**Kick-off: robot arm for unloading and emptying sacks**

System builders who equip feed, fertiliser and plastics plants want a floor-mounted robot arm with its gripper. It takes filled sacks off a pallet, carries each over the customer's cutter and hopper, empties it and drops the skin. Today two people do this in dust. We plan 200 a year, as a mid-priced machine: cost matters, but a stopped line costs the customer more.

**The work**
- Woven sacks of 10 to 50 kg, about 850 x 500 mm. The skin is scrap. Rated load under the gripper: 94 kg.
- Sack centres 1.5 to 2.4 m from the machine's centre, sack tops 0.3 to 1.8 m above the floor, pallets on any side of the full circle.
- A quarter turn with full load at 2.4 m in 2 s.
- The sack stays level while carried. At most 100 g may remain in it.
- Loss of power or air must not drop a sack.

**The site**
- The stand covers at most 1.0 x 0.9 m of concrete floor. Headroom is 3.2 m.
- At most 1.6 t complete, moved by a fork truck with tines of 120 x 45 mm.
- Dusty halls up to 40 °C; IP54.
- Three-phase 400 V and air at 6 bar. The control cabinet stands apart, and its cables arrive along the floor.
- Customers change grippers, so the tool face follows ISO 9409-1-125-6-M10.

**Our means**
We have machining, grinding, sheet metal, welding, moulding, printing and paint shops, and the usual outside foundries, forges, heat treaters, rubber and plastics moulders, and drive and pneumatics dealers.

Please bring a layout with the load cases worked out, and say openly where it is tight.

The designer's answer:

**What the far top corner of the pallet asks**

The hardest sack to reach lies at 2.4 m with its top at 1.8 m. The gripper's underside hangs 458 mm below the wrist pivot, so the wrist must stand at 2,258 mm. With the shoulder 300 mm forward and 930 mm up, that is 2,285 mm from shoulder to wrist. Arms of 1,200 and 1,300 mm, opened to 155°, give 2,441 mm. Arms of 1,100 and 1,200 would give 2,246 and miss. So would the same arms without the 340 mm pedestal: the distance grows to 2,498 mm.

The load is 94 kg. I budget 32 kg for the gripper and 50 for the wrist, so 176 kg hangs at the arm's end.

**Level by links, not by a motor**

A gantry would need posts outside the stand's floor area. A jointed arm needs waist, shoulder, elbow and a turning flange. A fifth, powered axis could keep the sack level, but it adds a servo drive and a reducer, and a fault in it tips the sack. I use two parallelograms instead. A bowed link runs from a post on the turret to a bracket at the elbow, and an upper rod passes that bracket's attitude on to the wrist.

The price is a limited swing. The upper arm stays between 19° above and 101° below level, because the upper loop folds at 43° above. At 19° the rod's lever is 364 x sin 24.3° = 150 mm. Load, gripper and wrist tip the housing with about 395 N m, so the rod bears 2.6 kN at rest. I allow 12 kN for ramps.

**A shoulder on one cheek, helped by gas**

At full stretch the end load alone asks 176 x 9.81 x 2.44 = 4,210 N m. With the arms I estimate 7,640. The size 700 reducer is rated at 6,500, so the shoulder needs help. A counterweight at 0.4 m would need about 370 kg for the same relief and use up the mass limit. A 15 kN gas spring on a pin 116 mm from the axis gives about 1,450 N m in the worst pose and leaves 6,190 for the drive.

The lower arm hangs on one cheek. A second would add a casting and a bearing, and close off the hub. The reducer's main bearing therefore takes all the tilting: an estimated 14.4 of 15 kN m allowed.

The elbow could be driven from the turret through another link, which would take 78 kg of motor and reducer off the elbow. But over the elbow's 117° of travel that link comes within 32° of a dead centre at best, and its force nearly doubles. I put the drive in the elbow: motor in the upper arm's hollow root, reducer in the lower arm's head.

**Torque and speed, axis by axis**

With 80% efficiency each motor exceeds its reducer's rating, so the reducers set the limits.
- Waist: 35 N m x 135.2 x 0.8 = 3,790, rated 3,100; 125°/s.
- Shoulder: 48 x 171 x 0.8 = 6,570, rated 6,500; 105°/s.
- Elbow: 35 x 170 x 0.8 = 4,760, rated 3,100; 105°/s. The end load takes 176 x 9.81 x 1.3 = 2,240 and leaves 860 for the arm itself.
- Flange: 8.3 x 81 x 0.8 = 540, rated 410; 220°/s.

I estimate 1,700 kg m² about the waist at 2.4 m. A quarter turn in 2 s needs at least 1.57 rad/s², or 2,670 N m.

**A full turn with the cables inside**

Eleven leads must pass the waist, so its reducer is hollow and the motor stands 157 mm off the axis. A pinion of 32 teeth drives a centre gear of 125, both module 2 in case-hardened 16MnCr5. A fixed stop would cost part of the circle. Here a dog on the turret swings a pawl 21° either way onto a bumper, so the whole turn stays usable.

From the turret a conduit carries seven leads to the elbow. Those for the wrist run on inside the upper arm. Signals and air then reach the gripper through a spiral that allows a full turn each way.

**Iron near the floor, aluminium toward the tool**

At 200 a year, patterns pay, and cored castings give closed box arms without long welds. Base, turret, balancer stand, link post and both arms are sand-cast ductile iron, with walls of 11 mm in the lower arm and 9 in the upper. Bracket, links and wrist housing are A356, because the arm carries them and their loads are smaller. Most moulded walls get at least 1.2° draft, and machined faces 3 mm stock. The seats for the reducers' pilots are bored.

Link pivots use paired tapered roller bearings, preloaded by a keeper on a chosen shim. Their pins are 42CrMo4. The balancer's pins are case-hardened, since needles run directly on them.

**Holding a sack that is about to be slit**

Suction leaks through woven cloth, and forks under the sack stand in the cutter's way. The skin is scrap, so I pierce it from above. Two shafts carry five hooks each, at 94 x 9.81 / 10 = 92 N a hook. The hooks run on circles of 80 mm radius about their shafts, swing 90°, and draw back through a stripper plate.

To empty the sack, an 80 x 40 air cylinder rocks the carrier about 13°, and two hollow needles blow air in. Sprung locks are meant to hold the hooks in the sack and the carrier level when air is lost. Top plate, carrier, lugs and side plates are laser-cut 6061, the last two dowelled on milled feet; the stripper is stainless.

**The stand and what arrives at it**

The pedestal is welded S235: four square posts between a 20 mm floor plate and a top plate milled to 23 at the base's seats. Two through tubes, 152 x 72 inside, take the fork truck's tines. Six M20 anchors hold it; their pull must still be worked out. Air units sit in its open rear. A floor tray brings the cabinet's cables up to a sealed connector plate. Motors, reducers, gas spring, cylinders, valves and bearings are bought.

**Building it and reaching into it**

Assembly climbs: pedestal, base, waist reducer, turret and waist motor, stand and post, shoulder drive, lower arm, gas spring, elbow drive and upper arm, bracket, wrist, links, gripper. The spring is pinned uncharged and filled last. Each reducer has a nipple, a relief valve and a drain. The encoder cell comes out with a small hatch, and hooks change singly.

**Check against the brief**

- 94 kg: not shown. Estimated weights leave only 5% of the shoulder's rating and 4% of its bearing's in hand. They must be worked out from the model before release, and the arms lightened if they grow. Weigh the first arm.
- Working space: met at all four corners. The tightest is the far top one: the upper arm stands at 13° of its 19°, and can lift a sack only about 110 mm there before it must draw it inward.
- Full circle: met by the arm. The floor tray lies loose within the pallets' ring and must be moved if a pallet is to stand there.
- Quarter turn in 2 s: not shown. It takes 1.92 s with square ramps (below); rounded ones must be worked out, then tested.
- Level: given by geometry, but links and post can't be adjusted; the tilt from tolerances and bending must be worked out.
- 100 g residue: to be tested.
- No dropped sack: hook locks hold an estimated 34 N m against 13. Without air, the shaker's lock holds 630 N m where the hardest ramp at full speed would ask 634. So until the reed switches show both rows of hooks drawn back, the controller must keep the waist to 95°/s and 1.7 rad/s², and all axes together to 8 m/s² sideways at the gripper. Full speed alone would give 2.18² x 2.4 = 11.4, so the lock bears at most about 634 x 8 / 11.4 = 445 N m and has 29% in hand. The waist can spare it: a quarter turn at 1.7 rad/s² takes 1.92 s, peaks at 94 of its 125°/s and needs 2,890 N m, under the 7,800 allowed for ramps. A stop on the brakes follows no ramp; there the carrier could still tip. Its load on both locks must be worked out, and stronger ones fitted if need be. To be tested, with the cloth's hold at 92 N a hook.
- Stand: 890 x 770 mm, met; the floor tray beside it covers another 490 x 610. Together they cover 0.98 m² against 0.90 allowed: ask the buyer whether the tray counts; if so, it must shrink and move up against the pedestal, to fit within 1.0 x 0.9 m. Highest point: 2.86 m, met.
- Mass: 1,240 kg estimated; met even if heavy castings add a tenth.
- Fork tines (120 x 45 mm in 152 x 72), tool face (six M10 on 125) and 400 V: met.
- Air at 6 bar: met, though shaking and blowing together leave an estimated 5.5 bar at the gripper.
- IP54: to be tested.
- 40 °C: to be tested. The shoulder motor's cable bears 20 A there and carries 20: nothing in hand, so thicker cores must be chosen before release.
- Price: not costed.
- Few stops: not shown. The lives of reducers, gas spring and hooks must be worked out once the buyer names his cycles.

Three more weak spots stay open. The stops take the drives' peak torque, not a full-speed swing of ½ x 1,700 x 2.18² = 4 kJ, so they rely on the drives' position monitor. It must be a safety-rated one with two channels, and must be shown before release to halt each axis short of its stop at full load and speed. The waist gears' flanks stay as hobbed; they must be measured after hardening, and ground if they bind. Some thick places in the iron castings are hard to feed, so the first ones must be cut open.

design.py (build123d, millimetres) builds the pieces and their assembly, and ends with product, the parts list, where each made piece names the folder of its shop programs. Its other words: bodies: what moves as one, the first standing still; joins: how the copies of a body hold; joints: a tree, each at 0 in the pose drawn; stops: copies that meet at the end of a range; loops: pins that close a linkage; couples: gears, screws, belts and cables; followers: pushed along until they touch; cables: drawn only; order: each copy with the way it comes from, and how far; show: about six seconds of the product at work; stands: false if it is held, hung or bolted down; mounted: what a wall, door or bench holds; beside: lies by the product; pushed: stays until it is moved on; yearly: how many are made in a year; spec: the ratings, loads, sizes and flows of such a product; drives: what moves each axis; tools: tool points with their payload. Part 1 of 5:

FILE: design.py
"""Four-axis sack depalletizing robot on its pedestal, with a hook gripper.

World: +x along the arm, z up. The arm's castings are drawn in side frames: x along the link, z toward the near side (-y).
The bowed rear link stands on a post of the turret and levels the elbow bracket; the upper rod passes that on to the wrist.
The lower arm hangs on one cheek, so axis 3 is driven at the elbow.
Controller, cutter, hopper and fence belong to the station and are left out.
"""
import math
from bisect import bisect
from collections import namedtuple
from functools import cache
from itertools import accumulate

from build123d import *


def polar(radius, angle, about=(0, 0)):
    return about[0] + radius * math.cos(math.radians(angle)), about[1] + radius * math.sin(math.radians(angle))


def ring(diameter, count, first=0, about=(0, 0)):
    return [polar(diameter / 2, first + 360 * k / count, about) for k in range(count)]


def corners(x, y):
    return [(x, y), (-x, y), (-x, -y), (x, -y)]


def about(points, centre):
    return [(x + centre[0], y + centre[1]) for x, y in points]


def flipped(*points):
    """Points of a unit that stands on its head, as its mate sees them."""
    return [(x, -y) for x, y in points]


# ---- Axes and pose
PEDESTAL_H, BASE_TURN = 340, 22
SHOULDER_X, SHOULDER_Z = 300, 930
LOWER_L, UPPER_L = 1200, 1300
LEAN, DROOP = 20, 3  # lower arm from upright, upper arm below level
REAR_CORNER, FRONT_CORNER = (-330, 265), (265, 250)  # short sides of the two levelling parallelograms
WRIST_X, FLANGE_DROP = 240, 190

# ---- Shop sizes
DRAFT, BLEND, STOCK, LEAD = 1.2, 4, 3, 1  # foundry draft, fillet of cast corners, machining stock, lead-in chamfer
PLAY, PRESS = 0.03, 0.06  # comes off every spigot and pin; interference of the bearings' cups
SEAL_PRESS, BUSH_PRESS = 0.25, 0.05  # oversize of lip seals and wrapped bushes as sold
FIXTURE_D = 8.5  # holes by which castings are held on the table and hung for paint
PITCH = {3: 0.5, 4: 0.7, 5: 0.8, 6: 1, 8: 1.25, 10: 1.5, 12: 1.75, 16: 2, 20: 2.5}
CLEAR = {3: 3.4, 4: 4.5, 5: 5.5, 6: 6.6, 8: 9, 10: 11, 12: 13.5, 16: 17.5, 20: 22}
HEAD = {3: 5.5, 4: 7, 5: 8.5, 6: 10, 8: 13, 10: 16, 12: 18, 16: 24, 20: 30}  # ISO 4762
SINK = {5: 10, 6: 11, 8: 15, 10: 18, 12: 20, 16: 26, 20: 36}  # counterbores and spot faces
DOWEL_D, DOWEL_L, DOWEL_DEPTH, DOWEL_SEAT, DOWEL_SLIP = 10, 30, 16, 9.98, 10.05  # tight in its blind seat, a sliding fit in the other piece
DIAMOND_D, DIAMOND_LAND, DIAMOND_W = 9.98, 2.5, 8  # the head of a pair's second pin, and of a pin beside a pilot: it only clocks
LUG_DOWEL, LUG_DOWEL_L, LUG_DOWEL_DEPTH, LUG_DOWEL_SEAT, LUG_DOWEL_SLIP = 6, 20, 12, 5.98, 6.05  # tight in the gripper's plates, a sliding fit in the milled feet
NOTCH_W, NOTCH_DEPTH = 6, 8  # zero marks: a gauge blade enters the notches of two links only when their axis stands at its zero
Notch = namedtuple("Notch", "radius angle")
CASE_THREAD, WRIST_THREAD, FLANGE_THREAD, PIN_THREAD, SIDE_THREAD, LUG_THREAD, PLATE_THREAD, COVER_THREAD, CLAMP_THREAD, MOTOR_THREAD = 24, 18, 16, 14, 16, 15, 12, 22, 16, 18  # depths
KEY_DEPTH = 3.3  # DIN 6885, in the hub

# ---- Servo motors with brake and absolute encoder
Motor = namedtuple("Motor", "side corner flange body brake_d brake encoder_d length spigot bolts screw shaft_d shaft key end_screw")
BIG_MOTOR = Motor(180, 115, 20, 235, 156, 305, 105, 345, 114.3, 200, 12, 35, 79, 10, 8)
LONG_MOTOR = BIG_MOTOR._replace(body=290, brake=360, length=400)
SMALL_MOTOR = Motor(130, 82, 12, 115, 116, 170, 80, 207, 110, 145, 8, 22, 58, 6, 6)
SPIGOT_H, O_RING_CORD, O_RING_SEAT, O_RING_ROOM = 6, 3, 2.4, 8

# ---- Cycloidal reducers: z = 0 is the seat of the case, the output faces +z
Reducer = namedtuple("Reducer", "d flange spigot rear_d rear front output_d face bore case_holes case_screw output_holes output_screw dowel ratio")
WAIST_GEAR = Reducer(400, 35, 350, 336, 70, 60, 320, 75, 132, ring(375, 16, 11.25), 12, [polar(145, a) for a in (60, 120, 135, 180, 210, 240, 270, 300, 330, 360)], 16, polar(145, 30), 35.61)
HUB_HIDDEN = [polar(115, a) for a in (-141, -111, -51, -21, 9)]  # hub screws behind the lower arm's leg
SHOULDER_GEAR = Reducer(395, 35, 353, 335, 100, 50, 315, 60, 58, ring(374, 16, 11.25), 12, HUB_HIDDEN + [polar(115, 60 + 23 * k) for k in range(6)], 16, polar(115, 35), 171)
ELBOW_GEAR = Reducer(325, 30, 284, 268, 75, 40, 245, 50, 58, ring(304, 16, 11.25), 12, ring(190, 12), 16, polar(95, -15), 171)
WRIST_GEAR = Reducer(190, 20, 160, 150, 31, 35, 135, 45, 22, ring(175, 12, 15), 8, ring(104, 6, -15), 10, polar(52, -45), 81)
PILOT_L, PILOT_DEPTH, RECESS = 20, 22, 5  # the case's spigot, its bore, and the recess that centres a link on an output
WAIST_DRAIN, PORT_THREAD = polar(110, 0), 12  # in the underside of the waist reducer, reached through the pedestal

# ---- Pivots on tapered roller bearings; z = 0 is the boss's face toward the eye
Bearing = namedtuple("Bearing", "bore d width collar")
LINK_BEARING, ELBOW_BEARING = Bearing(40, 68, 19, 52), Bearing(60, 95, 23, 75)  # 32008 X, 32012 X
BOSS_L, EYE_GAP, EYE_R, SEAT_DEPTH, SEAL_W, COVER_W, SKIN = 60, 5, 50, 31, 8, 8, 1.2
SHORT_EYE, LONG_EYE, WRIST_EYE = 70, 210, 130
COLLAR_END = EYE_GAP + SEAT_DEPTH - LINK_BEARING.width
OUTER_SEAT = SHORT_EYE - SEAT_DEPTH - 4  # depth of the seat under the end cover
SHIM_BORE, SHIM_D, SHIM_T = 13, 19, 1  # between pin and keeper; its thickness is chosen to preload the bearings
SHORT_PIN, LONG_PIN = (EYE_GAP + eye - OUTER_SEAT + LINK_BEARING.width - SHIM_T for eye in (SHORT_EYE, LONG_EYE))
WRIST_PIN, BALANCER_PIN = 158, 100
PIN_FLANGE_D, PIN_FLANGE_T, PIN_HOLES, PIN_SCREW = 84, 8, ring(68, 4, 45), 6
KEEPER_D, KEEPER_T, KEEPER_SCREW, KEEPER_THREAD = 50, 8, 12, 26
SHOULDER_BORE = 60  # between the two bearings of an eye
SLEEVE_L = WRIST_PIN + SHIM_T - (WRIST_EYE - SEAT_DEPTH + LINK_BEARING.width + EYE_GAP)

# ---- Pedestal and floor tray, in the base's frame
PED_X, PED_Y, PED_FLOOR_T, PED_TOP_T, PED_LIP = (-400, 460), 370, 20, 23, 15
PED_TOP_BLANK, PED_SEAT_W, PED_FIXTURE = 25, 168, corners(100, 240)  # two seats for the base's feet are milled in one plane once the pedestal is welded
POST_W, POST_WALL, POST_INSET, PED_WALL_T = 120, 6, 75, 6
PED_POSTS = [(x, y) for x in (PED_X[0] + POST_INSET, PED_X[1] - POST_INSET) for y in (POST_INSET - PED_Y, PED_Y - POST_INSET)]
PED_INSIDE = PEDESTAL_H - PED_FLOOR_T - PED_TOP_T
SIDE_WALL_L, END_WALL_L = PED_X[1] - PED_X[0] - 2 * POST_INSET - POST_W, 2 * (PED_Y - POST_INSET) - POST_W
PED_ANCHORS = corners(415, 200) + [(0, -355), (0, 355)]  # M20 floor anchors, from the pedestal's middle: one beside each post and one between the fork pockets on each side
# The robot is built and shipped on its pedestal, and lifted with its arm folded back by a fork truck in two pockets
FORK_TUBE, FORK_TUBE_L, FORK_TUBE_XS = (160, 80, 4), 680, (-195, 195)  # width, height, wall; from the pedestal's middle
AIR_PANEL_X = -290
AIR_UNIT_AT, VALVE_AT, AIR_HOLES = (110, 205), (-70, 85), [(-58, 8), (58, 8)]  # on the air panel: across, up
TRAY_AT, TRAY_SIZE, TRAY_R, TRAY_T, TRAY_Z = (-845, -745), (490, 610), 100, 5, 50
RIM_W, RIM_H, RIM_WALL = 25, 80, 2
TRAY_POST_AT, TRAY_POST = (0, 230), (42.4, 2, 200)  # tube: diameter, wall, length
TRAY_HOLES = [(-110, -90, 150), (90, -130, 110), (110, 90, 90)]

# ---- Base: z = 0 on the pedestal
FOOT_W, FOOT_T, FOOT_RELIEF, FOOT_PAD, FOOT_AT = 640, 34, 8, 160, 236
BARREL_R, BARREL_IN, BASE_H = 208, 188, 180
BASE_BOLTS, BASE_SEAT = corners(280, 245) + corners(195, 280), 32.5
BASE_DOWELS = [(240, -215), (-240, 215)]
BASE_JACKS = [(0, 285), (0, -285), (285, 0)]  # M12 for levelling screws
BASE_RIBS = (-115, -65, -25, 25, 65, 115)
BOX_X, BOX_W, BOX_H, BOX_WALL = -400, 380, 176, 14
PLATE_SIZE, PLATE_Z, PLATE_T = (366, 156), 92, 4
PLATE_HOLES = [(x, y) for x in (-172, -86, 0, 86, 172) for y in (-68, 68)]
BOX_OPENING, GASKET_T, GASKET_FITTED = (320, 108), 2, 1.6
SOCKETS = {"power": (-110, 8, 63), "encoder": (-48, -15, 25), "signal": (-6, -15, 25), "air": (138, 34, 20)}  # across, up, thread x 1.5
SOCKET_NUT_T, PLATE_EARTH, BASE_EARTH, LUG_SHEET = 6, (-66, -42), (-70, 280), 1
BULKHEAD_X, TRANSIT_Z, TRANSIT_D, TRANSIT_L, TRANSIT_SQUEEZE, BOX_FLOOR = -216, 80, 76, 24, 2.1, FOOT_T + 2  # the box's only way to the barrel is a sealed cable transit
# The waist's stop on the box: a dog on the turret swings the pawl onto one of two bumpers, 2 degrees beyond each end of the full turn.
# At 5.5 degrees the pawl lies on iron right behind the dog, which still overlaps it by 18; the drive's peak presses it there with 35 kN.
PAWL_X, PAWL_Z, PAWL_L, PAWL_W, PAWL_HUB, PAWL_T, PAWL_SWING, PAWL_SOLID = -372, 200, 124, 30, 40, 24, 21, 28
PAWL_PIN, PAWL_BORE, PAWL_PIN_L, PAWL_PIN_SUNK, PAWL_THREAD = 16, 16.05, 30, 5.5, 21
PAWL_BLANK = 25  # the rolled plate is milled to thickness, so that the pawl swings free under its pin's head
PAWL_BUMPER, PAWL_SEAT, PAWL_SEAT_T, PAWL_ANVIL, PAWL_BUTTRESS, PAWL_LUG_H, SEAT_CUTTER = 68, 44, 38, (103, 124), 105, 60, 16  # along and across the pawl
BASE_NOTCH = Notch(196, 90)
BOARD_SIZE, BOARD_T, BOARD_HOLES, SPACER_L = (84, 56), 1.6, corners(37, 23), 12
HATCH_AT, HATCH_SIZE, HATCH_OPENING, HATCH_HOLES, HATCH_SCREW = (68, 0), (120, 94), (92, 64), corners(40, 39), 5  # it stands upright, and carries the board with its cell
BOARD_OUTLETS, BOARD_PLUG_Y, CELL_AT = (-24, -8, 8, 24), 18, (-18, 0)
CELL_HOLES = [(2.75, 6), (49.2, -6)]  # of the AA holder, from its plus pin

# ---- Turret: z = 0 on the waist reducer's output
TURRET_Z = PEDESTAL_H + BASE_H + WAIST_GEAR.face
TABLE_UNDER, TABLE_CAST, TABLE_TOP = 15, 51, 55
TABLE = [(-230, -305, 30), (115, -305, 30), (200, -120, 80), (255, -95, 30), (365, 0, 40), (365, 195, 40), (170, 195, 60), (110, 268, 30), (-120, 268, 40), (-275, 125, 40), (-275, -90, 60)]
TABLE_LIFTS = [(-238, -128), (150, -190), (-175, 185), (255, -66)]  # M12 for the fixture, and for eyes that lift the bare turret only
SKIRT_R, SKIRT_H, WAIST_SEAL, WAIST_SEAL_W = 228, 60, 430, 15
GEAR_ROOM_R, GEAR_ROOF, GEAR_DOME_R, GEAR_ROOM_H, TURRET_SEAT = 130, 31, 68, 38, 38  # wall and roof are milled, and leave 5 or more to every hole; the dome is cored
TABLE_GREASE = [(40, -72), (-62, -55)]  # fill and relief of the gear room
DOG_R, DOG_W, SKIRT_NOTCH = 272, 32, Notch(221, BASE_NOTCH.angle)
RACE_D, RACE_W, RACE_Z = 405, 20, 14  # the hardened sleeve on the reducer's flange on which the waist seal runs
MODULE, WHEEL_TEETH, PINION_TEETH, BACKLASH = 2, 125, 32, 0.12
WHEEL_Z, WHEEL_T, WHEEL_BORE, WHEEL_HOLES, WHEEL_SCREW, PINION_T = 8, 20, 100, ring(116, 8), 8, 26
WAIST_MOTOR_AT, WAIST_MOTOR_Z, MOTOR_PAD = (0, MODULE * (WHEEL_TEETH + PINION_TEETH) / 2), 88, 182
TUBE_D, TUBE_BORE, TUBE_L, TUBE_FLANGE, TUBE_FLANGE_T, TUBE_HOLES, TUBE_SEAL_W = 80, 70, 150, 112, 8, ring(98, 4, 45), 7
TUBE_SEAT, WHEEL_SPIGOT = 61, 12  # the tube's pad on the table; how far the reducer's input reaches into the centre gear
# Lanes are the x, y and diameter of each cable in an insert. The arm's harness fills 47% of its conduit's bore
HARNESS = {"elbow power": (0, 9, 15), "elbow encoder": (-12.5, 5.5, 6), "wrist power": (2.5, -12, 9), "wrist encoder": (11.5, -7, 6), "signal": (12.5, 2.5, 8), "air": (-9, -5.5, 12), "limit": (5, -2.5, 5)}
HARNESS_LANE = (0, -14)
WAIST_LANES = {"waist power": (-11, 18, 15), "waist encoder": (-26, 4, 6), "shoulder power": (11, 18, 17), "shoulder encoder": (26, 4, 6),
               **{name: (x + HARNESS_LANE[0], y + HARNESS_LANE[1], d) for name, (x, y, d) in HARNESS.items()}}
CHEEK_R, CHEEK_Y, CHEEK_BACK, CHEEK_ROOM, CHEEK_NOTCH = 203, 30, 170, 108, Notch(195, 45)
CHEEK_GREASE, CHEEK_SKIN = ring(284, 2, 90), CHEEK_BACK - 4  # relief and drain, on the cast back of the cheek
AXIS_H = SHOULDER_Z - TURRET_Z
# The cheek stands on a closed box, whose foot is blended into a deck that reaches over the reducer's output
DECK = [(76, -45, 20), (268, -45, 40), (350, 12, 30), (350, 180, 26), (94, 180, 30), (94, 251, 24), (-94, 251, 24), (-94, 63, 24), (76, 63, 30)]
DECK_TOP, NECK_BLEND = 82, 14
CHEEK_DRAFT, CHEEK_BLEND = 3, 25  # a wide blend leads the arm's moments from the cheek into the box
NECK_SIZE, NECK_AT, NECK_TOP, NECK_WALL = (208, 120), (226, 95), AXIS_H - 40, 26
NECK_NEAR, NECK_FAR = (way * NECK_SIZE[1] / 2 - NECK_AT[1] for way in (1, -1))
NECK_ROOM, NECK_WINDOW, NECK_WINDOW_AT = [(-150, -270, 12), (4, -270, 12), (4, -208, 12), (-70, -200, 150), (-150, -150, 12)], (84, 44), (-88, -222)
# The shoulder's stops: two lugs of the hub meet two short bumpers on the turret, 1 degree beyond each end of the range.
# Within 5 degrees a lug lies on the iron behind its bumper, while balancer, bowed link and bracket still clear the arms.
STOP_R, STOP_ANGLE, STOP_Z, STOP_W, STOP_DEPTH, BUMPER_D, BUMPER_L, SHORT_BUMPER_L = 224, 245, 55, 52, 60, 40, 30, 15

# ---- Stand and post: side frame, origin on the table over the waist axis
TABLE_Z = TURRET_Z + TABLE_TOP
ANCHOR, BALANCER_Z, BALANCER_EYE_W, PIN_FACE = (-120, 215), 185, 36, 280
STAND = [(-215, -STOCK, 4), (-165, -STOCK, 3), (-160, 10, 3), (-50, 10, 3), (-45, -STOCK, 3), (95, -STOCK, 4), (95, 62, 12), (-75, 62, 22), (-75, 140, 22), (92, 140, 8), (92, 160, 10), (-5, 285, 30), (-178, 285, 16), (-178, 28, 8), (-215, 28, 6)]
STAND_Z, STAND_GAP, STAND_SEAT = (105, 275), (130, 250), 25
STAND_SCREWS = [(x, z) for x in (-197, -20, 70) for z in (160, 220)]
STAND_DOWELS = [(25, 160), (25, 220)]
# The conduit begins in a gland, which an angle on the stand's foot holds in the middle of the notch
STAND_FLOOR, GLAND_AT, GLAND_RISE, GLAND_THREAD, GLAND_L = 28, (25, 200), 73, 50, 34
GLAND_W, GLAND_T, GLAND_LEGS, GLAND_HOLES = 70, 4, (32, 110), [(-20, 20), (20, 20)]
GLAND_SCREWS = about(flipped(*GLAND_HOLES), GLAND_AT)
STAND_FIXTURE, STAND_FOOT_FIXTURE = [(-135, 90), (20, 185)], [(-70, 190), (-135, 225)]
POST_EYE = (SHOULDER_X + REAR_CORNER[0], SHOULDER_Z + REAR_CORNER[1] - TABLE_Z)
POST = [(-235, 15, 0), (-112, 15, 0), (-100, 95, 60), (8, 215, 70), (8, 300, 200), (-2, 440, 200), (4, POST_EYE[1], 0), (-72, POST_EYE[1], 0), (-102, 436, 200), (-122, 326, 60), (-232, 180, 22), (-172, 85, 30)]
POST_FOOT = [(-258, -STOCK, 4), (-212, -STOCK, 3), (-207, 10, 3), (-173, 10, 3), (-168, -STOCK, 3), (-104, -STOCK, 4), (-104, 32, 6), (-258, 32, 6)]
LINK_Z = 15  # far face of the link's lower eye
POST_FACE, POST_PARTING, POST_FOOT_Z, POST_SEAT = LINK_Z - EYE_GAP, -20, (-104, 68), 29
POST_SCREWS = [(x, z) for x in (-232, -150) for z in (-78, 42)]
POST_DOWELS = [(-120, -80), (-120, 44)]
POST_FIXTURE, POST_FOOT_FIXTURE = [(-140, 170), (-52, 400)], [(-190, -85), (-190, 50)]

# ---- Lower arm: x from the shoulder to the elbow, +y to the rear
HUB_FACE, HUB_R, HUB_RIM, HUB_FLOOR, HUB_SEAT, LOWER_PARTING = SHOULDER_GEAR.face - CHEEK_Y, 190, 137, 65, 62, 130
LOWER_ROWS = [(-150, -112, -35, 108, 268), (-100, -158, -12, 102, 276), (0, -186, 30, 100, 280), (100, -172, 66, 100, 284), (200, -142, 98, 100, 288), (400, -131, 96, 100, 288),
              (760, -136, 93, 100, 286), (900, -130, 96, 100, 276), (1000, -122, 112, 106, 246), (1090, -116, 124, 116, 204)]
FLARE = [(60, 0), (420, 0), (420, 94), (228, 108, 170), (125, 190, 12), (60, 165)]  # from the hub into the rear wall
LOWER_WALL, MOUTH_R, MOUTH_Z, MOUTH_EDGE = 11, 156, 243, -112
MOUTH_REAR = [(210, 230), (160, 110)]  # the mouth's rear edge runs along the balancer's tube when the arm lies on its rear stop
CRANK_PIN, CRANK_BOSS = (18, -115), BALANCER_Z - BALANCER_EYE_W / 2 - 2
CRANK_DEPTH = 50
HUB_RIBS, HUB_RING, HUB_RIB_W, HUB_RIB_TOP = (35, 71.5, 117.5, 163.5), 84, 14, HUB_RIM - 22  # angles of the radial ribs; radius of the ring that crosses them
ACCESS_D, STOP_LUGS = 28, (-102.5, 102.5)
PLUG_Z, HUB_GREASE = 256, [polar(62, 95), polar(62, 141)]
HUB_RELIEF, HEAD_GREASE = 96, [polar(98, angle, (LOWER_L, 0)) for angle in (120, 200)]  # grease ports, here and in the hub
HEAD_R, HEAD_SEAT, HEAD_FLOOR, HEAD_FACE = 168, 110, 188, 210
WINDOWS, WINDOW_Y, WINDOW_SIZE, WINDOW_FACE = (440, 800), -18, (170, 80), 95  # core openings
COVER_SIZE, COVER_T, COVER_HOLES = (214, 124), 2, corners(55, 51) + [(-96, 0), (96, 0)]
CLAMPS, CLAMP_FACE, CONDUIT_D, CONDUIT_BORE = [(240, 22), (450, 38), (720, 30), (960, 4)], 291, 42, 36
ARM_PAD, HUB_NOTCH, HEAD_NOTCH = (745, -131, 190), Notch(180, CHEEK_NOTCH.angle - 90), Notch(160, 112.5)
# The elbow's stops: a post with two bumpers on the upper arm's root runs between two lugs of the head, 2 degrees beyond each end of the range
ELBOW_RANGE, OVERRUN = (-48, 69), 2
ROOT_STOP_R, ROOT_STOP_ANGLE, ROOT_STOP_Z, ROOT_STOP = 200, -50, 78, (52, 44)
HEAD_LUG, HEAD_LUG_Z = [(174, 0, 4), (224, 0, 4), (196, 60, 8), (142, 60, 4)], (66, 146)  # y = 0 is the face that the bumper meets
REAR_LUG, REAR_LUG_TOP = [*HEAD_LUG[:2], (200, 50, 8), (146, 50, 4)], 176  # thinner and taller: it clears the bracket's hood when the arm lies on its forward stop

# ---- Upper arm: x from the elbow to the wrist, y up
ROOT_FACE = HEAD_SEAT - ELBOW_GEAR.face
ROOT_R, ROOT_BACK, ROOT_ROOM_R, ROOT_MOTOR, ROOT_SEAT = 156, -72, 130, 25, 42
UPPER_ROWS = [(95, -116, 116, -60, 58), (260, -119, 119, -62, 62), (550, -101, 99, -60, 60), (800, -85, 81, -57, 57), (1100, -63, 57, -52, 52), (1285, -48, 44, -48, 48)]
UPPER_WALL, TIP_R = 9, 56
OVAL_AT, OVAL, FAR_OVAL_AT, FAR_OVAL = (556, 2), (125, 58), (1080, -2), (110, 46)
UPPER_FIXTURE = [(200, 0), (1200, 0)]
DUCT, DUCT_Z, DUCT_GRIP_X, DUCT_LANES = (130, 56), -16, 134, {"wrist power": (42, 0, 9), "wrist encoder": (54, 0, 6), "signal": (-40, 0, 8), "air": (-54, 0, 12)}  # from the motor's room into the beam
OVAL_LANES, OVAL_GRIP_Z = {"wrist power": (8, 0, 9), "wrist encoder": (32, 0, 6), "signal": (-16, 0, 8), "air": (-32, 0, 12)}, (-54, -42)  # in the far window
ROOT_GREASE_ANGLE, ROOT_GREASE_Z, ROOT_NOTCH = 255, 43, Notch(147, HEAD_NOTCH.angle + 90)  # the elbow is filled through its middle

# ---- Elbow bracket: side frame about the elbow
BRACKET_IN, BRACKET_HUB_R, BRACKET_HUB_L, BRACKET_PARTING = 226, 70, 74, 135
BRACKET_PLATE = [(-48, -22, 0), (48, -28, 0), (297, 228, 0), (267, 296, 0), (-150, 296, 40), (-150, 135, 60)]
BRACKET_HOOD = [(-140, 135, 22), (-78, 190, 120), (76, 190, 40), (198, 263, 24), (198, 298, 40), (104, 378, 70), (-140, 378, 60), (-186, 312, 90), (-186, 185, 50)]
BRACKET_HORN = [(-345, 228, 0), (-270, 200, 60), (-165, 175, 0), (-165, 290, 0), (-245, 262, 60), (-322, 300, 0)]
HOOD_FAR, HOOD_WALL, PLATE_FACE = 30, 10, 280
HORN_IN = LINK_Z + SHORT_EYE + EYE_GAP
BRACKET_FIXTURE, HARNESS_AT, HOOD_EXIT, HARNESS_D = [(70, 125), (-84, 150)], (158, 245), (112, 268), 40
# No stop bears on the levelling bracket. A safety switch on its hood sees two cams on the upper arm's root, and cuts the drives 22 degrees above level and 104 below.
# From full speed the elbow's brake needs 10 degrees. At 32 the hood still clears the arm by 5, and the upper parallelogram is 11 short of its dead centre
LIMIT_ANGLE, LIMIT_R, LIMIT_SIZE, LIMIT_HOLES, LIMIT_FOOT, LIMIT_TRIPS = 100, 172, (84, 26, 22), [(48, 0), (72, 0)], 6, (22, -104)
CAM_R, CAM_SIZE, CAM_Z = 167, (24, 44), (-6, 32)
STUB_FLANGE, STUB_FLANGE_T, STUB_PILOT, STUB_HOLES = 150, 12, 60, ring(118, 8, 22.5)
STUB_COLLAR, STUB_END, ELBOW_KEEPER, ELBOW_KEEPER_T = 27, 76, 72, 10
ELBOW_SEAT, ELBOW_OUTER_SEAT, ELBOW_SHOULDER = 34, 36, 85
CAP_D, CAP_T, CAP_HOLES = 132, 6, ring(114, 6)

# ---- Levelling links: x from eye to eye, z = 0 at the far face of the short eye
BOW, LINK_DEPTH, LINK_W, LINK_RIBS, FLANGE_T, WEB_T = 138, 74, 60, (400, 770), 10, 12
ROD_DEPTH, ROD_W, ROD_RIBS = 52, 52, (330, 560, 790, 1020)
ROD_Z = BRACKET_IN - EYE_GAP - SHORT_EYE
LINK_FIXTURE, ROD_FIXTURE = (150, 600, 1050), (130, 675, 1170)

# ---- Wrist: side frame about the wrist pivot
FORK_IN, FAR_CHEEK, HOUSING_R, WRIST_SEAT = WRIST_EYE / 2 + EYE_GAP, 110, 103, -120
HORN_FACE = ROD_Z - EYE_GAP
NEAR_CHEEK = [(-20, 44, 0), (-25, -42, 0), (85, -86, 60), (292, -86, 25), (292, 110, 120), (295, 235, 0), (233, 275, 0), (75, 85, 90)]
FAR_CHEEK_SIDE = [(-20, 44, 0), (-25, -42, 0), (85, -86, 60), (292, -86, 25), (292, 35, 30), (90, 62, 60)]
WRIST_GREASE, WRIST_GREASE_ANGLE = (-82, -52), 30  # fill and relief, on the housing's far front
WRIST_WINDOW, WRIST_WINDOW_D = (98, 25), 36
WRIST_FIXTURE, WRIST_WEB_FIXTURE = [(205, 130), (72, -45)], [(104, -48), (104, 48)]
FLANGE_D, FLANGE_PILOT, FLANGE_HOLES, FLANGE_DOWEL = 160, 80, ring(125, 6, 30), polar(62.5, 0)  # ISO 9409-1-125-6-M10, with its 10 H7 hole midway between two threads
FLANGE_SCREWS, WRIST_NOTCH, FLANGE_NOTCH = flipped(*WRIST_GEAR.output_holes), Notch(96, 180), Notch(74, 180)
# The gripper's signals and air unplug at a bracket on the far cheek
JUNCTION_AT, JUNCTION_W, JUNCTION_T, JUNCTION_LEGS, JUNCTION_HOLES = (175, -20, 6 - FAR_CHEEK), 90, 3, (42, 52), [(-25, 28), (25, 28)]
JUNCTION_SOCKETS = {"signal": (18, 30), "air": (-22, 30)}
FLANGE_T_BODY, FLANGE_RECESS, FLANGE_PILOT_DEPTH = FLANGE_DROP + WRIST_SEAT - WRIST_GEAR.face, 4, 8

# ---- Gripper: z = 0 on the tool flange
TOP_SIZE, TOP_T, CARRIER_SIZE, CARRIER_T, CARRIER_Z = (260, 380), 15, (410, 520), 12, -123
SIDE_T, SIDE_H, STRIPPER_T, DECK_SIZE = 10, 130, 3, (CARRIER_SIZE[0], CARRIER_SIZE[1] + 10)  # carrier and stripper overhang the side plates
SIDE_SCREWS = (-190, -60, 60, 190)
SIDE_DOWELS, FOOT_STOCK = (-125, 125), 1.5  # the feet of lugs and side plates are milled square and dowelled
SIDE_SLOT = 8  # a side plate's second dowel stands in a slot of this length, and only clocks it
Lug = namedtuple("Lug", "height thickness width shoulder nose bush screw pitch thread dowels")
SHORT_LUG, HINGE_LUG = Lug(30, 12, 56, 20, 14, 12, 6, 36, LUG_THREAD, 16), Lug(28, 20, 72, 30, 22, 20, 10, 48, 21, 22)
TALL_LUG = HINGE_LUG._replace(height=80)
HINGE_Y, HINGE_PIN, HINGE_PIN_L, HINGE_FLANGE, HINGE_PLAY = 166, 16, 45, (24, 2), 0.4
SHAKER_X, TRUNNION_Y, SHAKER_ROOM = 185, 48, 54  # the shaker stands upright in a notch of the carrier, which is level when it has drawn in
HOOK_SHAFT_X, HOOK_SHAFT_Z, SHAFT_D, JOURNAL_D, SHAFT_BUSH = 105, -235, 25, 20, 23
HOOK_D, HOOK_R, HOOK_KNEE, HOOK_ARC, HOOK_TIP, HOOK_ROOT, HOOK_POINT, HOOK_LEG = 10, 80, 16, 71, 14, 12, 4, 195
HOOK_BEVEL, HOOK_LAND = 20, 0.4  # two flats make a lancet of the point
HOOK_YS, HOOK_SWING, HOOK_HOLE = (-150, -75, 0, 75, 150), 90, HOOK_D + 0.2
SHANK_FLAT, SET_SCREW, SET_SCREW_L = (8, 1), 6, 8  # length, depth: a set screw in the shaft holds and clocks each hook by it, so that hooks are changed singly
LEVER_L, LEVER_T, LEVER_ANGLE, CYLINDER_Y, CYLINDER_X = 45, SHORT_LUG.thickness, 135, 205, -150
GRIP_BORE, GRIP_STROKE, SHAKE_BORE, SHAKE_STROKE, CLEVIS_PIN, CLEVIS_PIN_L = 50, 63, 80, 40, 10, 25
# Each hook shaft also carries a hollow needle, which enters the sack behind the hooks and is drawn back through the stripper with them
NOZZLE_Y, NOZZLE_D, NOZZLE_BORE, NOZZLE_KNEE, NOZZLE_ARC, NOZZLE_TIP = 112, 12, 6, 24, 45, 24
NOZZLE_HOLE, NOZZLE_PORT, NOZZLE_THREAD, PUSH_IN_RISE, PUSH_IN_L = NOZZLE_D + 0.2, 7, 7, 9, 18
TANK_AT, TANK_D, TANK_L, TANK_RISE, TANK_HOLES = (0, -60), 80, 170, 44, corners(58, 48)  # the nozzles' own store of air
ISLAND_AT, VALVES = (20, 70), {"right": -30, "nozzles": -10, "left": 10, "shaker": 30}  # each valve has two outlets
SACK_ROWS = [(0, -200, 150, -245, 245), (45, -226, 225, -250, 250), (110, -236, 310, -245, 245), (190, -236, 200, -238, 238), (300, -230, 40, -230, 230), (410, -222, -110, -222, 222)]
SACK_Z = CARRIER_Z - CARRIER_T - SIDE_H - STRIPPER_T - 4

# ---- Where each casting is gated: a pad on the parting, milled flat
Gate = namedtuple("Gate", "x y parting angle width height")
GATES = {"base": Gate(FOOT_W / 2, 70, FOOT_RELIEF, 0, 70, 18), "turret": Gate(-60, TABLE[0][1], TABLE_UNDER, -90, 70, 22),
         "lower arm": Gate(LOWER_L + HEAD_R, 0, LOWER_PARTING, 0, 60, 26), "upper arm": Gate(-ROOT_R, 0, 0, 180, 50, 22), "bracket": Gate(20, BRACKET_HOOD[5][1], BRACKET_PARTING, 90, 60, 16),
         "link": Gate(LOWER_L / 2, BOW + LINK_DEPTH / 2, SHORT_EYE / 2, 90, 50, 14), "rod": Gate(ROD_RIBS[1], -ROD_DEPTH / 2, SHORT_EYE / 2, -90, 40, 14), "wrist": Gate(WRIST_X + HOUSING_R, -60, 0, 0, 40, 18)}
GATE_PAD = 0.5
# Risers on the base's front feet, on the lower arm's front stop lug, and on its leg over both walls of the throat; they are cut off and dressed flush
FOOT_RISER_D, LUG_RISER_D, LEG_RISER_D = 100, 80, 130
LEG_RISERS, LEG_CROWN = [(185, 45), (150, -105)], 284
CLAMP_CHILL_D = 40  # on the three clamp bosses that stand in the lower arm's thin wall

# ---- Small fittings
SHAFT_SHOULDER, OUTPUT_THREAD, FLANGE_SEAT = 16, 28, 11
PINION_KEEPER, PINION_KEEPER_T = 52, 6
PINION_L = BIG_MOTOR.shaft + 1 - SHAFT_SHOULDER
RING_BORE, RING_D, RING_L, RING_HEAD, RING_PLAY = 56, 70, 12, 7.8, 0.1
SPRING_D, SPRING_TUBE, SPRING_ROD, SPRING_PISTON, SPRING_STROKE = 80, 370, 45, 325, (-112, 13)  # the shoulder lies on its forward stop at -95
CLAMP_RISE, ELBOW_BEND, ELBOW_SOCKET, FITTING_T, FITTING_HOLES = 32, 45, 24, 6, [(-36, 0), (36, 0)]
INPUT_REACH = {"shoulder": 180, "elbow": 145, "wrist": 145}  # of each input gear, from its motor's flange
VENT_D, VENT_AT = 5, 40
SPIRAL_CLAMP = (105, -165)


# ---- Ways to make solids
UP, DOWN = Vector(0, 0, 1), Vector(0, 0, -1)


def outline(points):
    """A face through corners (x, y, radius)."""
    spots, ends = [Vector(p[0], p[1]) for p in points], []
    for k, here in enumerate(spots):
        radius = points[k][2] if len(points[k]) > 2 else 0
        back, on = (spots[k - 1] - here).normalized(), (spots[(k + 1) % len(spots)] - here).normalized()
        half = math.radians(back.get_angle(on)) / 2
        run = radius / math.tan(half)
        ends.append((here + back * run, here + (back + on).normalized() * (radius / math.sin(half) - radius), here + on * run))
    edges = []
    for k, (a, middle, b) in enumerate(ends):
        edges += [Edge.make_three_point_arc(a, middle, b)] if (a - b).length > 1e-6 else []
        edges += [Edge.make_line(b, c)] if (b - (c := ends[(k + 1) % len(ends)][0])).length > 1e-6 else []
    face = Face(Wire(edges))
    return face if face.normal_at().Z > 0 else -face


def oblong(width, height, radius=0, at=(0, 0)):
    return outline([(at[0] + x, at[1] + y, radius) for x, y in corners(width / 2, height / 2)])


def oval(size, at):
    return oblong(*size, size[1] / 2 - 1, at)


def disc(radius, at=(0, 0)):
    return Face(Wire.make_circle(radius, Plane((*at, 0))))


def prism(face, z0, z1):
    return Solid.extrude(Pos(0, 0, z0) * face, (0, 0, z1 - z0))


def drafted(face, parting, end, edge=0, draft=DRAFT):
    """A face drawn from the parting to end, with draft and a rounded edge there."""
    solid = prism(face, parting, end)
    flanks = [f for f in solid.faces() if abs(f.normal_at().Z) < 0.5]
    solid = solid.draft(flanks, Plane((0, 0, parting), z_dir=(0, 0, end - parting)), draft)
    return solid.fillet(edge, [e for e in solid.edges() if abs(e.start_point().Z - end) + abs(e.position_at(0.5).Z - end) < 1e-3]) if edge else solid


def parted(face, low, parting, high, edge=0):
    """Drafted both ways from the parting."""
    return drafted(face, parting, low, edge) + drafted(face, parting, high, edge)


def turned(profile, at=(0, 0, 0), way=UP):
    """A profile of (radius, z) revolved about the line through at along way."""
    face = Face(Wire.make_polygon([(r, 0, z) for r, z in profile]))
    return Plane(at, z_dir=way) * Solid.revolve(face, 360, Axis.Z)


def bar(diameter, at, way, length):
    return Solid.make_cylinder(diameter / 2, length, Plane(at, z_dir=way))


def gate_frame(gate):
    return Pos(gate.x, gate.y, gate.parting) * Rot(0, 0, gate.angle)


def runner(gate, length=GATE_PAD):
    return gate_frame(gate) * prism(oblong(length + 5, gate.width, 0, ((length - 5) / 2, 0)), 0, gate.height)


def on(points, z):
    return [Vector(p[0], p[1], z) for p in points]


# ---- Machined features; each starts at a face and goes in along way
def faced(at, way, diameter, stock=2 * STOCK):
    return bar(diameter, at, -Vector(way), stock)


def bored(at, way, diameter, depth, lead=LEAD):
    r = diameter / 2
    return turned([(0, 0), (r + lead, 0), (r, lead), (r, depth), (0, depth)], at, way) if lead else bar(diameter, at, way, depth)


def drilled(spots, way, diameter, depth, above=0):
    r = diameter / 2
    return [turned([(0, -above), (r, -above), (r, depth), (0, depth + 0.6 * r)], at, way) for at in spots]


def tap_drill(size):
    return {8: 6.8, 12: 10.2}.get(size, round(size - PITCH[size], 2))


def tapped(spots, way, size, depth, above=0):
    """Blind threads, drilled three pitches deeper."""
    r, core, floor = size / 2, tap_drill(size) / 2, depth + 3 * PITCH[size]
    return [turned([(0, -above), (r, -above), (r, depth), (core, depth), (core, floor), (0, floor + 0.6 * core)], at, way) for at in spots]


def through(spots, way, diameter, depth, above=0):
    return [bar(diameter, Vector(at) - Vector(way) * above, way, depth + above) for at in spots]


def sunk(spots, way, size, depth, above):
    """Clearance holes under a spot face or counterbore; spots lie on the screws' seats."""
    return [turned([(0, -above), (SINK[size] / 2, -above), (SINK[size] / 2, 0), (CLEAR[size] / 2, 0), (CLEAR[size] / 2, depth), (0, depth)], at, way) for at in spots]


def countersink_d(size):
    return round(2.24 * size + 0.2, 1)  # ISO 10642


def countersunk(spots, way, size, depth):
    top, r = countersink_d(size) / 2, CLEAR[size] / 2
    return [turned([(0, 0), (top, 0), (r, top - r), (r, depth), (0, depth)], at, way) for at in spots]


def motor_holes(motor, at=(0, 0)):
    return ring(motor.bolts, 4, 45, at)


def sealed_seat(spigot, at, way, depth):
    """The bore for a spigot, with its lead-in and the recess for the O-ring under its flange."""
    return [bored(at, way, int(spigot) + O_RING_ROOM, O_RING_SEAT, 0), bored(Vector(at) + way * O_RING_SEAT, way, spigot, depth - O_RING_SEAT, LEAD / 2)]


def motor_seat(motor, at, way, depth):
    return sealed_seat(motor.spigot, at, way, depth)


def pin_holes(spots, way, diameter, depth):
    """Reamed holes with a lead-in, for pins that stand in the mating piece."""
    r = diameter / 2
    return [turned([(0, 0), (r + LEAD / 2, 0), (r, LEAD / 2), (r, depth), (0, depth + 0.6 * r)], at, way) for at in spots]


def pin_slot(at, way, width, length, depth):
    """A slot along x with a lead-in, for the second pin of a pair."""
    mouth = Plane(at, x_dir=(1, 0, 0), z_dir=way)
    return mouth * (prism(SlotOverall(length, width).face(), 0, depth) + drafted(SlotOverall(length + LEAD, width + LEAD).face(), 0, LEAD / 2, draft=45))


def notch_line(notch, z, centre=(0, 0)):
    """From the centre of a notch's round end outward, on the face z."""
    return on([polar(notch.radius + out, notch.angle, centre) for out in (0, 14)], z)


def notched(notch, z, way, centre=(0, 0)):
    a, b = notch_line(notch, z, centre)
    return bar(NOTCH_W, a, way, NOTCH_DEPTH) + Plane((a + b) / 2, x_dir=b - a, z_dir=way) * prism(oblong((b - a).length, NOTCH_W), 0, NOTCH_DEPTH)


def eye_seats(at, inner, outer, deep=OUTER_SEAT):
    """The two bearing seats of an eye between its faces z = inner and z = outer."""
    way = UP if outer > inner else DOWN
    return [faced((*at, inner), way, 2 * EYE_R + 16), faced((*at, outer), -way, 2 * EYE_R + 16), bored((*at, inner), way, LINK_BEARING.d - PRESS, SEAT_DEPTH),
            bored((*at, outer), -way, LINK_BEARING.d - PRESS, deep), bored((*at, inner), way, SHOULDER_BORE, abs(outer - inner), 0)]


def pin_seat(at, z, way, depth=BOSS_L):
    """Bore and threads for a flanged pin that goes in at z."""
    return [bored((*at, z), way, LINK_BEARING.collar, depth), *tapped(on(about(PIN_HOLES, at), z), way, PIN_SCREW, PIN_THREAD)]


# ---- Sculpted arms: lofts through rows (x, y0, y1, z0, z1)
def cross_section(x, y0, y1, z0, z1, fullness, mid):
    """The outline across x, widest at z = mid, from where both halves lean in by the draft."""
    y, half, edges = (y0 + y1) / 2, (y1 - y0) / 2, []
    for high in (z1 - mid, z0 - mid):
        lean = math.tan(math.radians(1.5 * DRAFT)) * abs(high)
        turns = [k * math.pi / 400 for k in range(401)]
        rise = [abs(math.sin(t)) ** (2 / fullness) if 0 < k < 400 else 0 for k, t in enumerate(turns)]
        fine = [Vector(x, y + (half - lean * r) * math.copysign(abs(math.cos(t)) ** (2 / fullness), math.cos(t)), mid + high * r) for t, r in zip(turns, rise)]
        run = [0, *accumulate((b - a).length for a, b in zip(fine, fine[1:]))]
        spots = [(bisect(run, s := run[-1] * k / 16) - 1, s) for k in range(1, 16)]
        points = [fine[0], *(fine[i] + (fine[i + 1] - fine[i]) * ((s - run[i]) / (run[i + 1] - run[i])) for i, s in spots), fine[-1]]
        ways = [Vector(0, -lean, way * high).normalized() * (run[-1] / 16) for way in (1, -1)]
        edges.append(Edge.make_spline(points, ways, parameters=list(range(17)), scale=False))
    return Wire(edges)


def even(rows, count=20):
    """Rows at even steps, on curves that pass through the given ones and never overshoot them."""
    steps = [math.hypot(b[0] - a[0], max(abs(v - u) for u, v in zip(a[1:], b[1:]))) for a, b in zip(rows, rows[1:])]
    rates = [[(v - u) / h for u, v in zip(a, b)] for a, b, h in zip(rows, rows[1:], steps)]
    slopes = [rates[0], *([2 * p * q / (p + q) if p * q > 0 else 0 for p, q in zip(a, b)] for a, b in zip(rates, rates[1:])), rates[-1]]
    out = []
    for i in range(count):
        s, k = i * sum(steps) / (count - 1), 0
        while k < len(steps) - 1 and s > steps[k]:
            s, k = s - steps[k], k + 1
        t, h = s / steps[k], steps[k]
        out.append([(1 + 2 * t) * (1 - t) ** 2 * a + t * (1 - t) ** 2 * h * p + t * t * (3 - 2 * t) * b + t * t * (t - 1) * h * q for a, b, p, q in zip(rows[k], rows[k + 1], slopes[k], slopes[k + 1])])
    return out


def sculpted(rows, fullness, mid, wall=0, span=(-math.inf, math.inf)):
    """A smooth solid through the rows; with wall, the room inside it over span."""
    rows = [(x, y0 + wall, y1 - wall, z0 + wall, z1 - wall) for x, y0, y1, z0, z1 in even(rows) if span[0] <= x <= span[1]]
    return Solid.make_loft([cross_section(*row, fullness, mid) for row in rows])


# ---- Castings. Each has an outer form, the room that its core leaves, and its machining.
FAR, NEAR, FORWARD = Vector(0, 1, 0), Vector(0, -1, 0), Vector(1, 0, 0)
CHEEK = Plane((SHOULDER_X, 0, AXIS_H), x_dir=(1, 0, 0), z_dir=NEAR)  # side frame about the shoulder, in the turret
STOP = CHEEK.location * Rot(0, 0, STOP_ANGLE) * Pos(STOP_R, 0, STOP_Z) * Rot(90, 0, 0)  # z runs through both bumpers
REAR_FACE = Plane((BOX_X, 0, PLATE_Z), x_dir=(0, 1, 0), z_dir=FORWARD)  # the connector plate's seat on the base; z points in
BULKHEAD = Plane((BULKHEAD_X, 0, TRANSIT_Z), x_dir=FAR, z_dir=FORWARD)  # the transit's seat; z points to the barrel
PAWL_AT = Pos(PAWL_X, 0, PAWL_Z)
PAWL_STOPS = [PAWL_AT * Rot(0, 0, way * PAWL_SWING) * Pos(PAWL_BUMPER, way * (PAWL_W / 2 + BUMPER_L), PAWL_T / 2) * Rot(way * 90, 0, 0) for way in (1, -1)]  # the bumpers' seats


def in_plane(plane, points, z=0):
    return [plane.from_local_coords((p[0], p[1], z)) for p in points]


def along_y(points, y):
    """Points (x, z) of a side frame at the height y."""
    return [Vector(x, y, z) for x, z in points]


def on_table(points):
    """Points (x, z) of the stand's or post's foot, on the turret's table."""
    return [Vector(x, -z, TABLE_TOP) for x, z in points]


def pawl_lug(way):
    """In the pawl's frame as it meets the bumper: the bumper's seat, and the anvil on which the pawl ends."""
    start, seat, back = PAWL_BUMPER - PAWL_SEAT / 2, PAWL_W / 2 + BUMPER_L - STOCK, PAWL_W / 2 + BUMPER_L + PAWL_SEAT_T - STOCK
    near, far = (polar(PAWL_W / 2, PAWL_SOLID - PAWL_SWING + 90, polar(along, PAWL_SOLID - PAWL_SWING)) for along in PAWL_ANVIL)
    points = [(start, seat, 6), (near[0], seat, 3), (*near, 5), (*far, 5), (far[0], PAWL_BUTTRESS, 8), (near[0] - 6, PAWL_BUTTRESS, 8), (start + PAWL_SEAT, back, 8), (start, back, 6)]
    return outline([(x, way * y, r) for x, y, r in points])

@cache
def base_form():
    with BuildPart() as form:
        add(drafted(oblong(FOOT_W, FOOT_W, 45), FOOT_RELIEF, FOOT_T, 6))
        add([drafted(oblong(FOOT_PAD, FOOT_PAD, 40, at), FOOT_RELIEF, -STOCK, draft=5) for at in corners(FOOT_AT, FOOT_AT)])
        add(drafted(disc(BARREL_R), FOOT_RELIEF, BASE_H + STOCK))
        fillet(form.edges(Select.NEW), 3 * BLEND)
        add(drafted(oblong(330, BOX_W, 16, (BOX_X + 135, 0)), FOOT_RELIEF, BOX_H, 6))
        fillet(form.edges(Select.NEW), BLEND + 1)
        add(drafted(disc(PAWL_HUB / 2 + 1, (PAWL_X, 0)), BOX_H - 1, PAWL_Z + STOCK, draft=2))
        add([Pos(PAWL_X, 0) * Rot(0, 0, way * PAWL_SWING) * drafted(pawl_lug(way), BOX_H - 1, BOX_H + PAWL_LUG_H, 2) for way in (1, -1)])
        fillet([edge for edge in form.edges().filter_by_position(Axis.Z, BOX_H, BOX_H) if edge.center().X < -255 and abs(edge.center().Y) < 150 and edge.center().X > BOX_X], BLEND)
        with BuildSketch(Plane.XY.offset(FOOT_T - 2)):
            with Locations((255, 0)):
                RectangleRounded(120, 26, 8)
        with BuildSketch(Plane.XY.offset(BOX_H - 16)):
            with Locations((204, 0)):
                RectangleRounded(18, 18, 6)
        rib = loft(mode=Mode.PRIVATE)
        add([Rot(0, 0, angle) * rib for angle in BASE_RIBS])
    return form.part


@cache
def base_room():
    """The barrel's inside, the connector box and the hole between them, with the core's prints."""
    rough, inner = WAIST_GEAR.spigot / 2 - STOCK, BOX_W / 2 - BOX_WALL - 3
    box = outline([(BOX_X + 18, inner, 8), (BOX_X + 18, -inner, 8), (-135, -inner, 6), (BULKHEAD_X, -60, 8), (BULKHEAD_X, 60, 8), (-135, inner, 6)])
    with BuildPart() as room:
        add(turned([(0, -50), (BARREL_IN - 4, -50), (BARREL_IN, FOOT_RELIEF), (BARREL_IN - 2, 125), (rough, 148), (rough, BASE_H + STOCK), (rough - 3, BASE_H + 50), (0, BASE_H + 50)]))
        add([prism(box, BOX_FLOOR, BOX_H - BOX_WALL), BULKHEAD * prism(disc(TRANSIT_D / 2), -1, 60)])
        add(REAR_FACE * prism(oblong(*BOX_OPENING, 12), -1 - STOCK, 30))
        add(prism(oblong(90, BOX_W + 40, 0, (BOX_X - STOCK - 45, 0)), FOOT_RELIEF - 1, BOX_H + 20))
    return room.part


def make_base():
    with BuildPart() as base:
        add([base_form(), runner(GATES["base"])])
        add(base_room(), mode=Mode.SUBTRACT)
        add(prism(oblong(FOOT_W, FOOT_W), -STOCK, 0), mode=Mode.SUBTRACT)
        add([faced((0, 0, BASE_H), DOWN, 2 * BARREL_R + 8), bored((0, 0, BASE_H), DOWN, WAIST_GEAR.spigot, PILOT_DEPTH)], mode=Mode.SUBTRACT)
        add(tapped(on(WAIST_GEAR.case_holes, BASE_H), DOWN, WAIST_GEAR.case_screw, CASE_THREAD), mode=Mode.SUBTRACT)
        add(sunk(on(BASE_BOLTS, BASE_SEAT), DOWN, 20, BASE_SEAT, 6), mode=Mode.SUBTRACT)
        add(pin_holes(on(BASE_DOWELS, 0), UP, DOWEL_SLIP, FOOT_T) + through(on(BASE_JACKS, FOOT_T), DOWN, 12, FOOT_T), mode=Mode.SUBTRACT)
        add([REAR_FACE * prism(oblong(BOX_W, BOX_H), -STOCK, 0), notched(BASE_NOTCH, BASE_H, DOWN)], mode=Mode.SUBTRACT)
        add(tapped(in_plane(REAR_FACE, PLATE_HOLES), FORWARD, 6, PLATE_THREAD), mode=Mode.SUBTRACT)
        add(tapped(on([BASE_EARTH], FOOT_T), DOWN, 6, PIN_THREAD), mode=Mode.SUBTRACT)
        add([faced(PAWL_AT.position, DOWN, PAWL_HUB + 4), bar(PAWL_PIN, PAWL_AT.position, DOWN, PAWL_PIN_SUNK), *tapped([PAWL_AT.position], DOWN, 12, PAWL_PIN_SUNK + PAWL_THREAD)], mode=Mode.SUBTRACT)
        seat_cut = Rot(90, 0, 0) * prism(oblong(PAWL_SEAT + SEAT_CUTTER, SEAT_CUTTER + 2, SEAT_CUTTER / 2, (0, SEAT_CUTTER / 2 + 1)), -BUMPER_D / 2 - 4, BUMPER_D / 2 + 4)
        add([seat * cut for seat in PAWL_STOPS for cut in (seat_cut, bar(10, (0, 0, 0), DOWN, PAWL_SEAT_T))], mode=Mode.SUBTRACT)
    return base.part


STAND_PAD, POST_PAD = (320, 184, -60, -190), (164, 182, -181, 18)  # on the table: length, width, x, y


@cache
def turret_form():
    with BuildPart() as form:
        add(drafted(outline(TABLE), TABLE_UNDER, TABLE_CAST, 5))
        add(drafted(disc(SKIRT_R), TABLE_UNDER, -SKIRT_H - STOCK))
        add(drafted(disc(SKIRT_R), TABLE_UNDER, TABLE_CAST - 4, 6))
        add(drafted(oblong(80, DOG_W, 8, (DOG_R - 40, 0)), TABLE_UNDER, 2 - SKIRT_H))
        add([drafted(oblong(w, h, 19, (x, y)), TABLE_CAST - 8, TABLE_TOP + STOCK, draft=3) for w, h, x, y in (STAND_PAD, POST_PAD)])
        fillet(form.edges(Select.NEW), BLEND)
        add(drafted(disc(TUBE_FLANGE / 2 + 2), TABLE_CAST - 1, TUBE_SEAT + STOCK, draft=3))
        fillet(form.edges(Select.NEW), BLEND)
        add(drafted(outline(DECK), TABLE_CAST - 1, DECK_TOP, draft=2))
        fillet(form.edges(Select.NEW), BLEND - 1)
        add(drafted(oblong(MOTOR_PAD, MOTOR_PAD, 24, WAIST_MOTOR_AT), DECK_TOP - 1, WAIST_MOTOR_Z + STOCK, draft=2))
        add(prism(oblong(*NECK_SIZE, 12, NECK_AT), DECK_TOP - 1, NECK_TOP))
        fillet(form.edges(Select.NEW), NECK_BLEND)
        add(CHEEK * drafted(disc(CHEEK_R + (CHEEK_Y - STOCK) * math.tan(math.radians(CHEEK_DRAFT))), 0, -CHEEK_SKIN, 24, draft=CHEEK_DRAFT))
        fillet(form.edges(Select.NEW), CHEEK_BLEND)
        add(CHEEK * prism(disc(CHEEK_R + CHEEK_BLEND), STOCK - CHEEK_Y, 0), mode=Mode.SUBTRACT)  # the blend runs out in the reducer's seat
        add(CHEEK * drafted(disc(BIG_MOTOR.corner + 6), -CHEEK_BACK + 10, -CHEEK_BACK - STOCK, draft=10))
        fillet(form.edges(Select.NEW), BLEND)
        add(CHEEK.location * Rot(0, 0, STOP_ANGLE) * prism(oblong(138, STOP_W, 4, (STOP_R + 51, 0)), STOP_Z - STOP_DEPTH / 2, STOP_Z + STOP_DEPTH / 2) & prism(outline(TABLE), TABLE_CAST - 1, AXIS_H))
    return form.part


@cache
def turret_room():
    """Under the table: the skirt's inside and the room for both gears."""
    skirt, seat, wall, roof = WAIST_SEAL / 2 - 2 * STOCK, WAIST_GEAR.output_d / 2, GEAR_ROOM_R - STOCK, GEAR_ROOF - STOCK
    with BuildPart() as room:
        add(turned([(0, -SKIRT_H - STOCK), (skirt + 2, -SKIRT_H - STOCK), (skirt - 4, 8), (skirt - 10, 14), (seat + 22, 14), (seat + 12, -RECESS - STOCK), (seat - STOCK, -RECESS - STOCK), (seat - STOCK - 1, -STOCK),
                    (wall, -STOCK), (wall - 1, roof - 3), (wall - 4, roof), (GEAR_DOME_R + 8, roof), (GEAR_DOME_R, GEAR_ROOM_H), (0, GEAR_ROOM_H)]))
        add(drafted(disc(42, WAIST_MOTOR_AT), -RECESS - STOCK - 1, WAIST_MOTOR_Z + STOCK, draft=2))
        add(drafted(disc(TUBE_D / 2 - STOCK), GEAR_ROOM_H - 1, TUBE_SEAT + STOCK, draft=2))
    return room.part


@cache
def cheek_room():
    """The shoulder reducer's room, the motor's hole, and the neck's inside with its core opening."""
    rough = SHOULDER_GEAR.spigot / 2 - STOCK
    with BuildPart() as room:
        add(CHEEK * drafted(disc(rough), -CHEEK_Y + STOCK, -CHEEK_Y - CHEEK_ROOM, 6))
        add(CHEEK * prism(disc(BIG_MOTOR.spigot / 2 - STOCK), -CHEEK_BACK - STOCK, -CHEEK_Y - CHEEK_ROOM + 1))
        add(CHEEK * drafted(outline(NECK_ROOM), NECK_FAR + NECK_WALL, NECK_NEAR - NECK_WALL, 8))
        add(CHEEK * drafted(oval(NECK_WINDOW, NECK_WINDOW_AT), -CHEEK_BACK, NECK_FAR + NECK_WALL + 1))
    return room.part
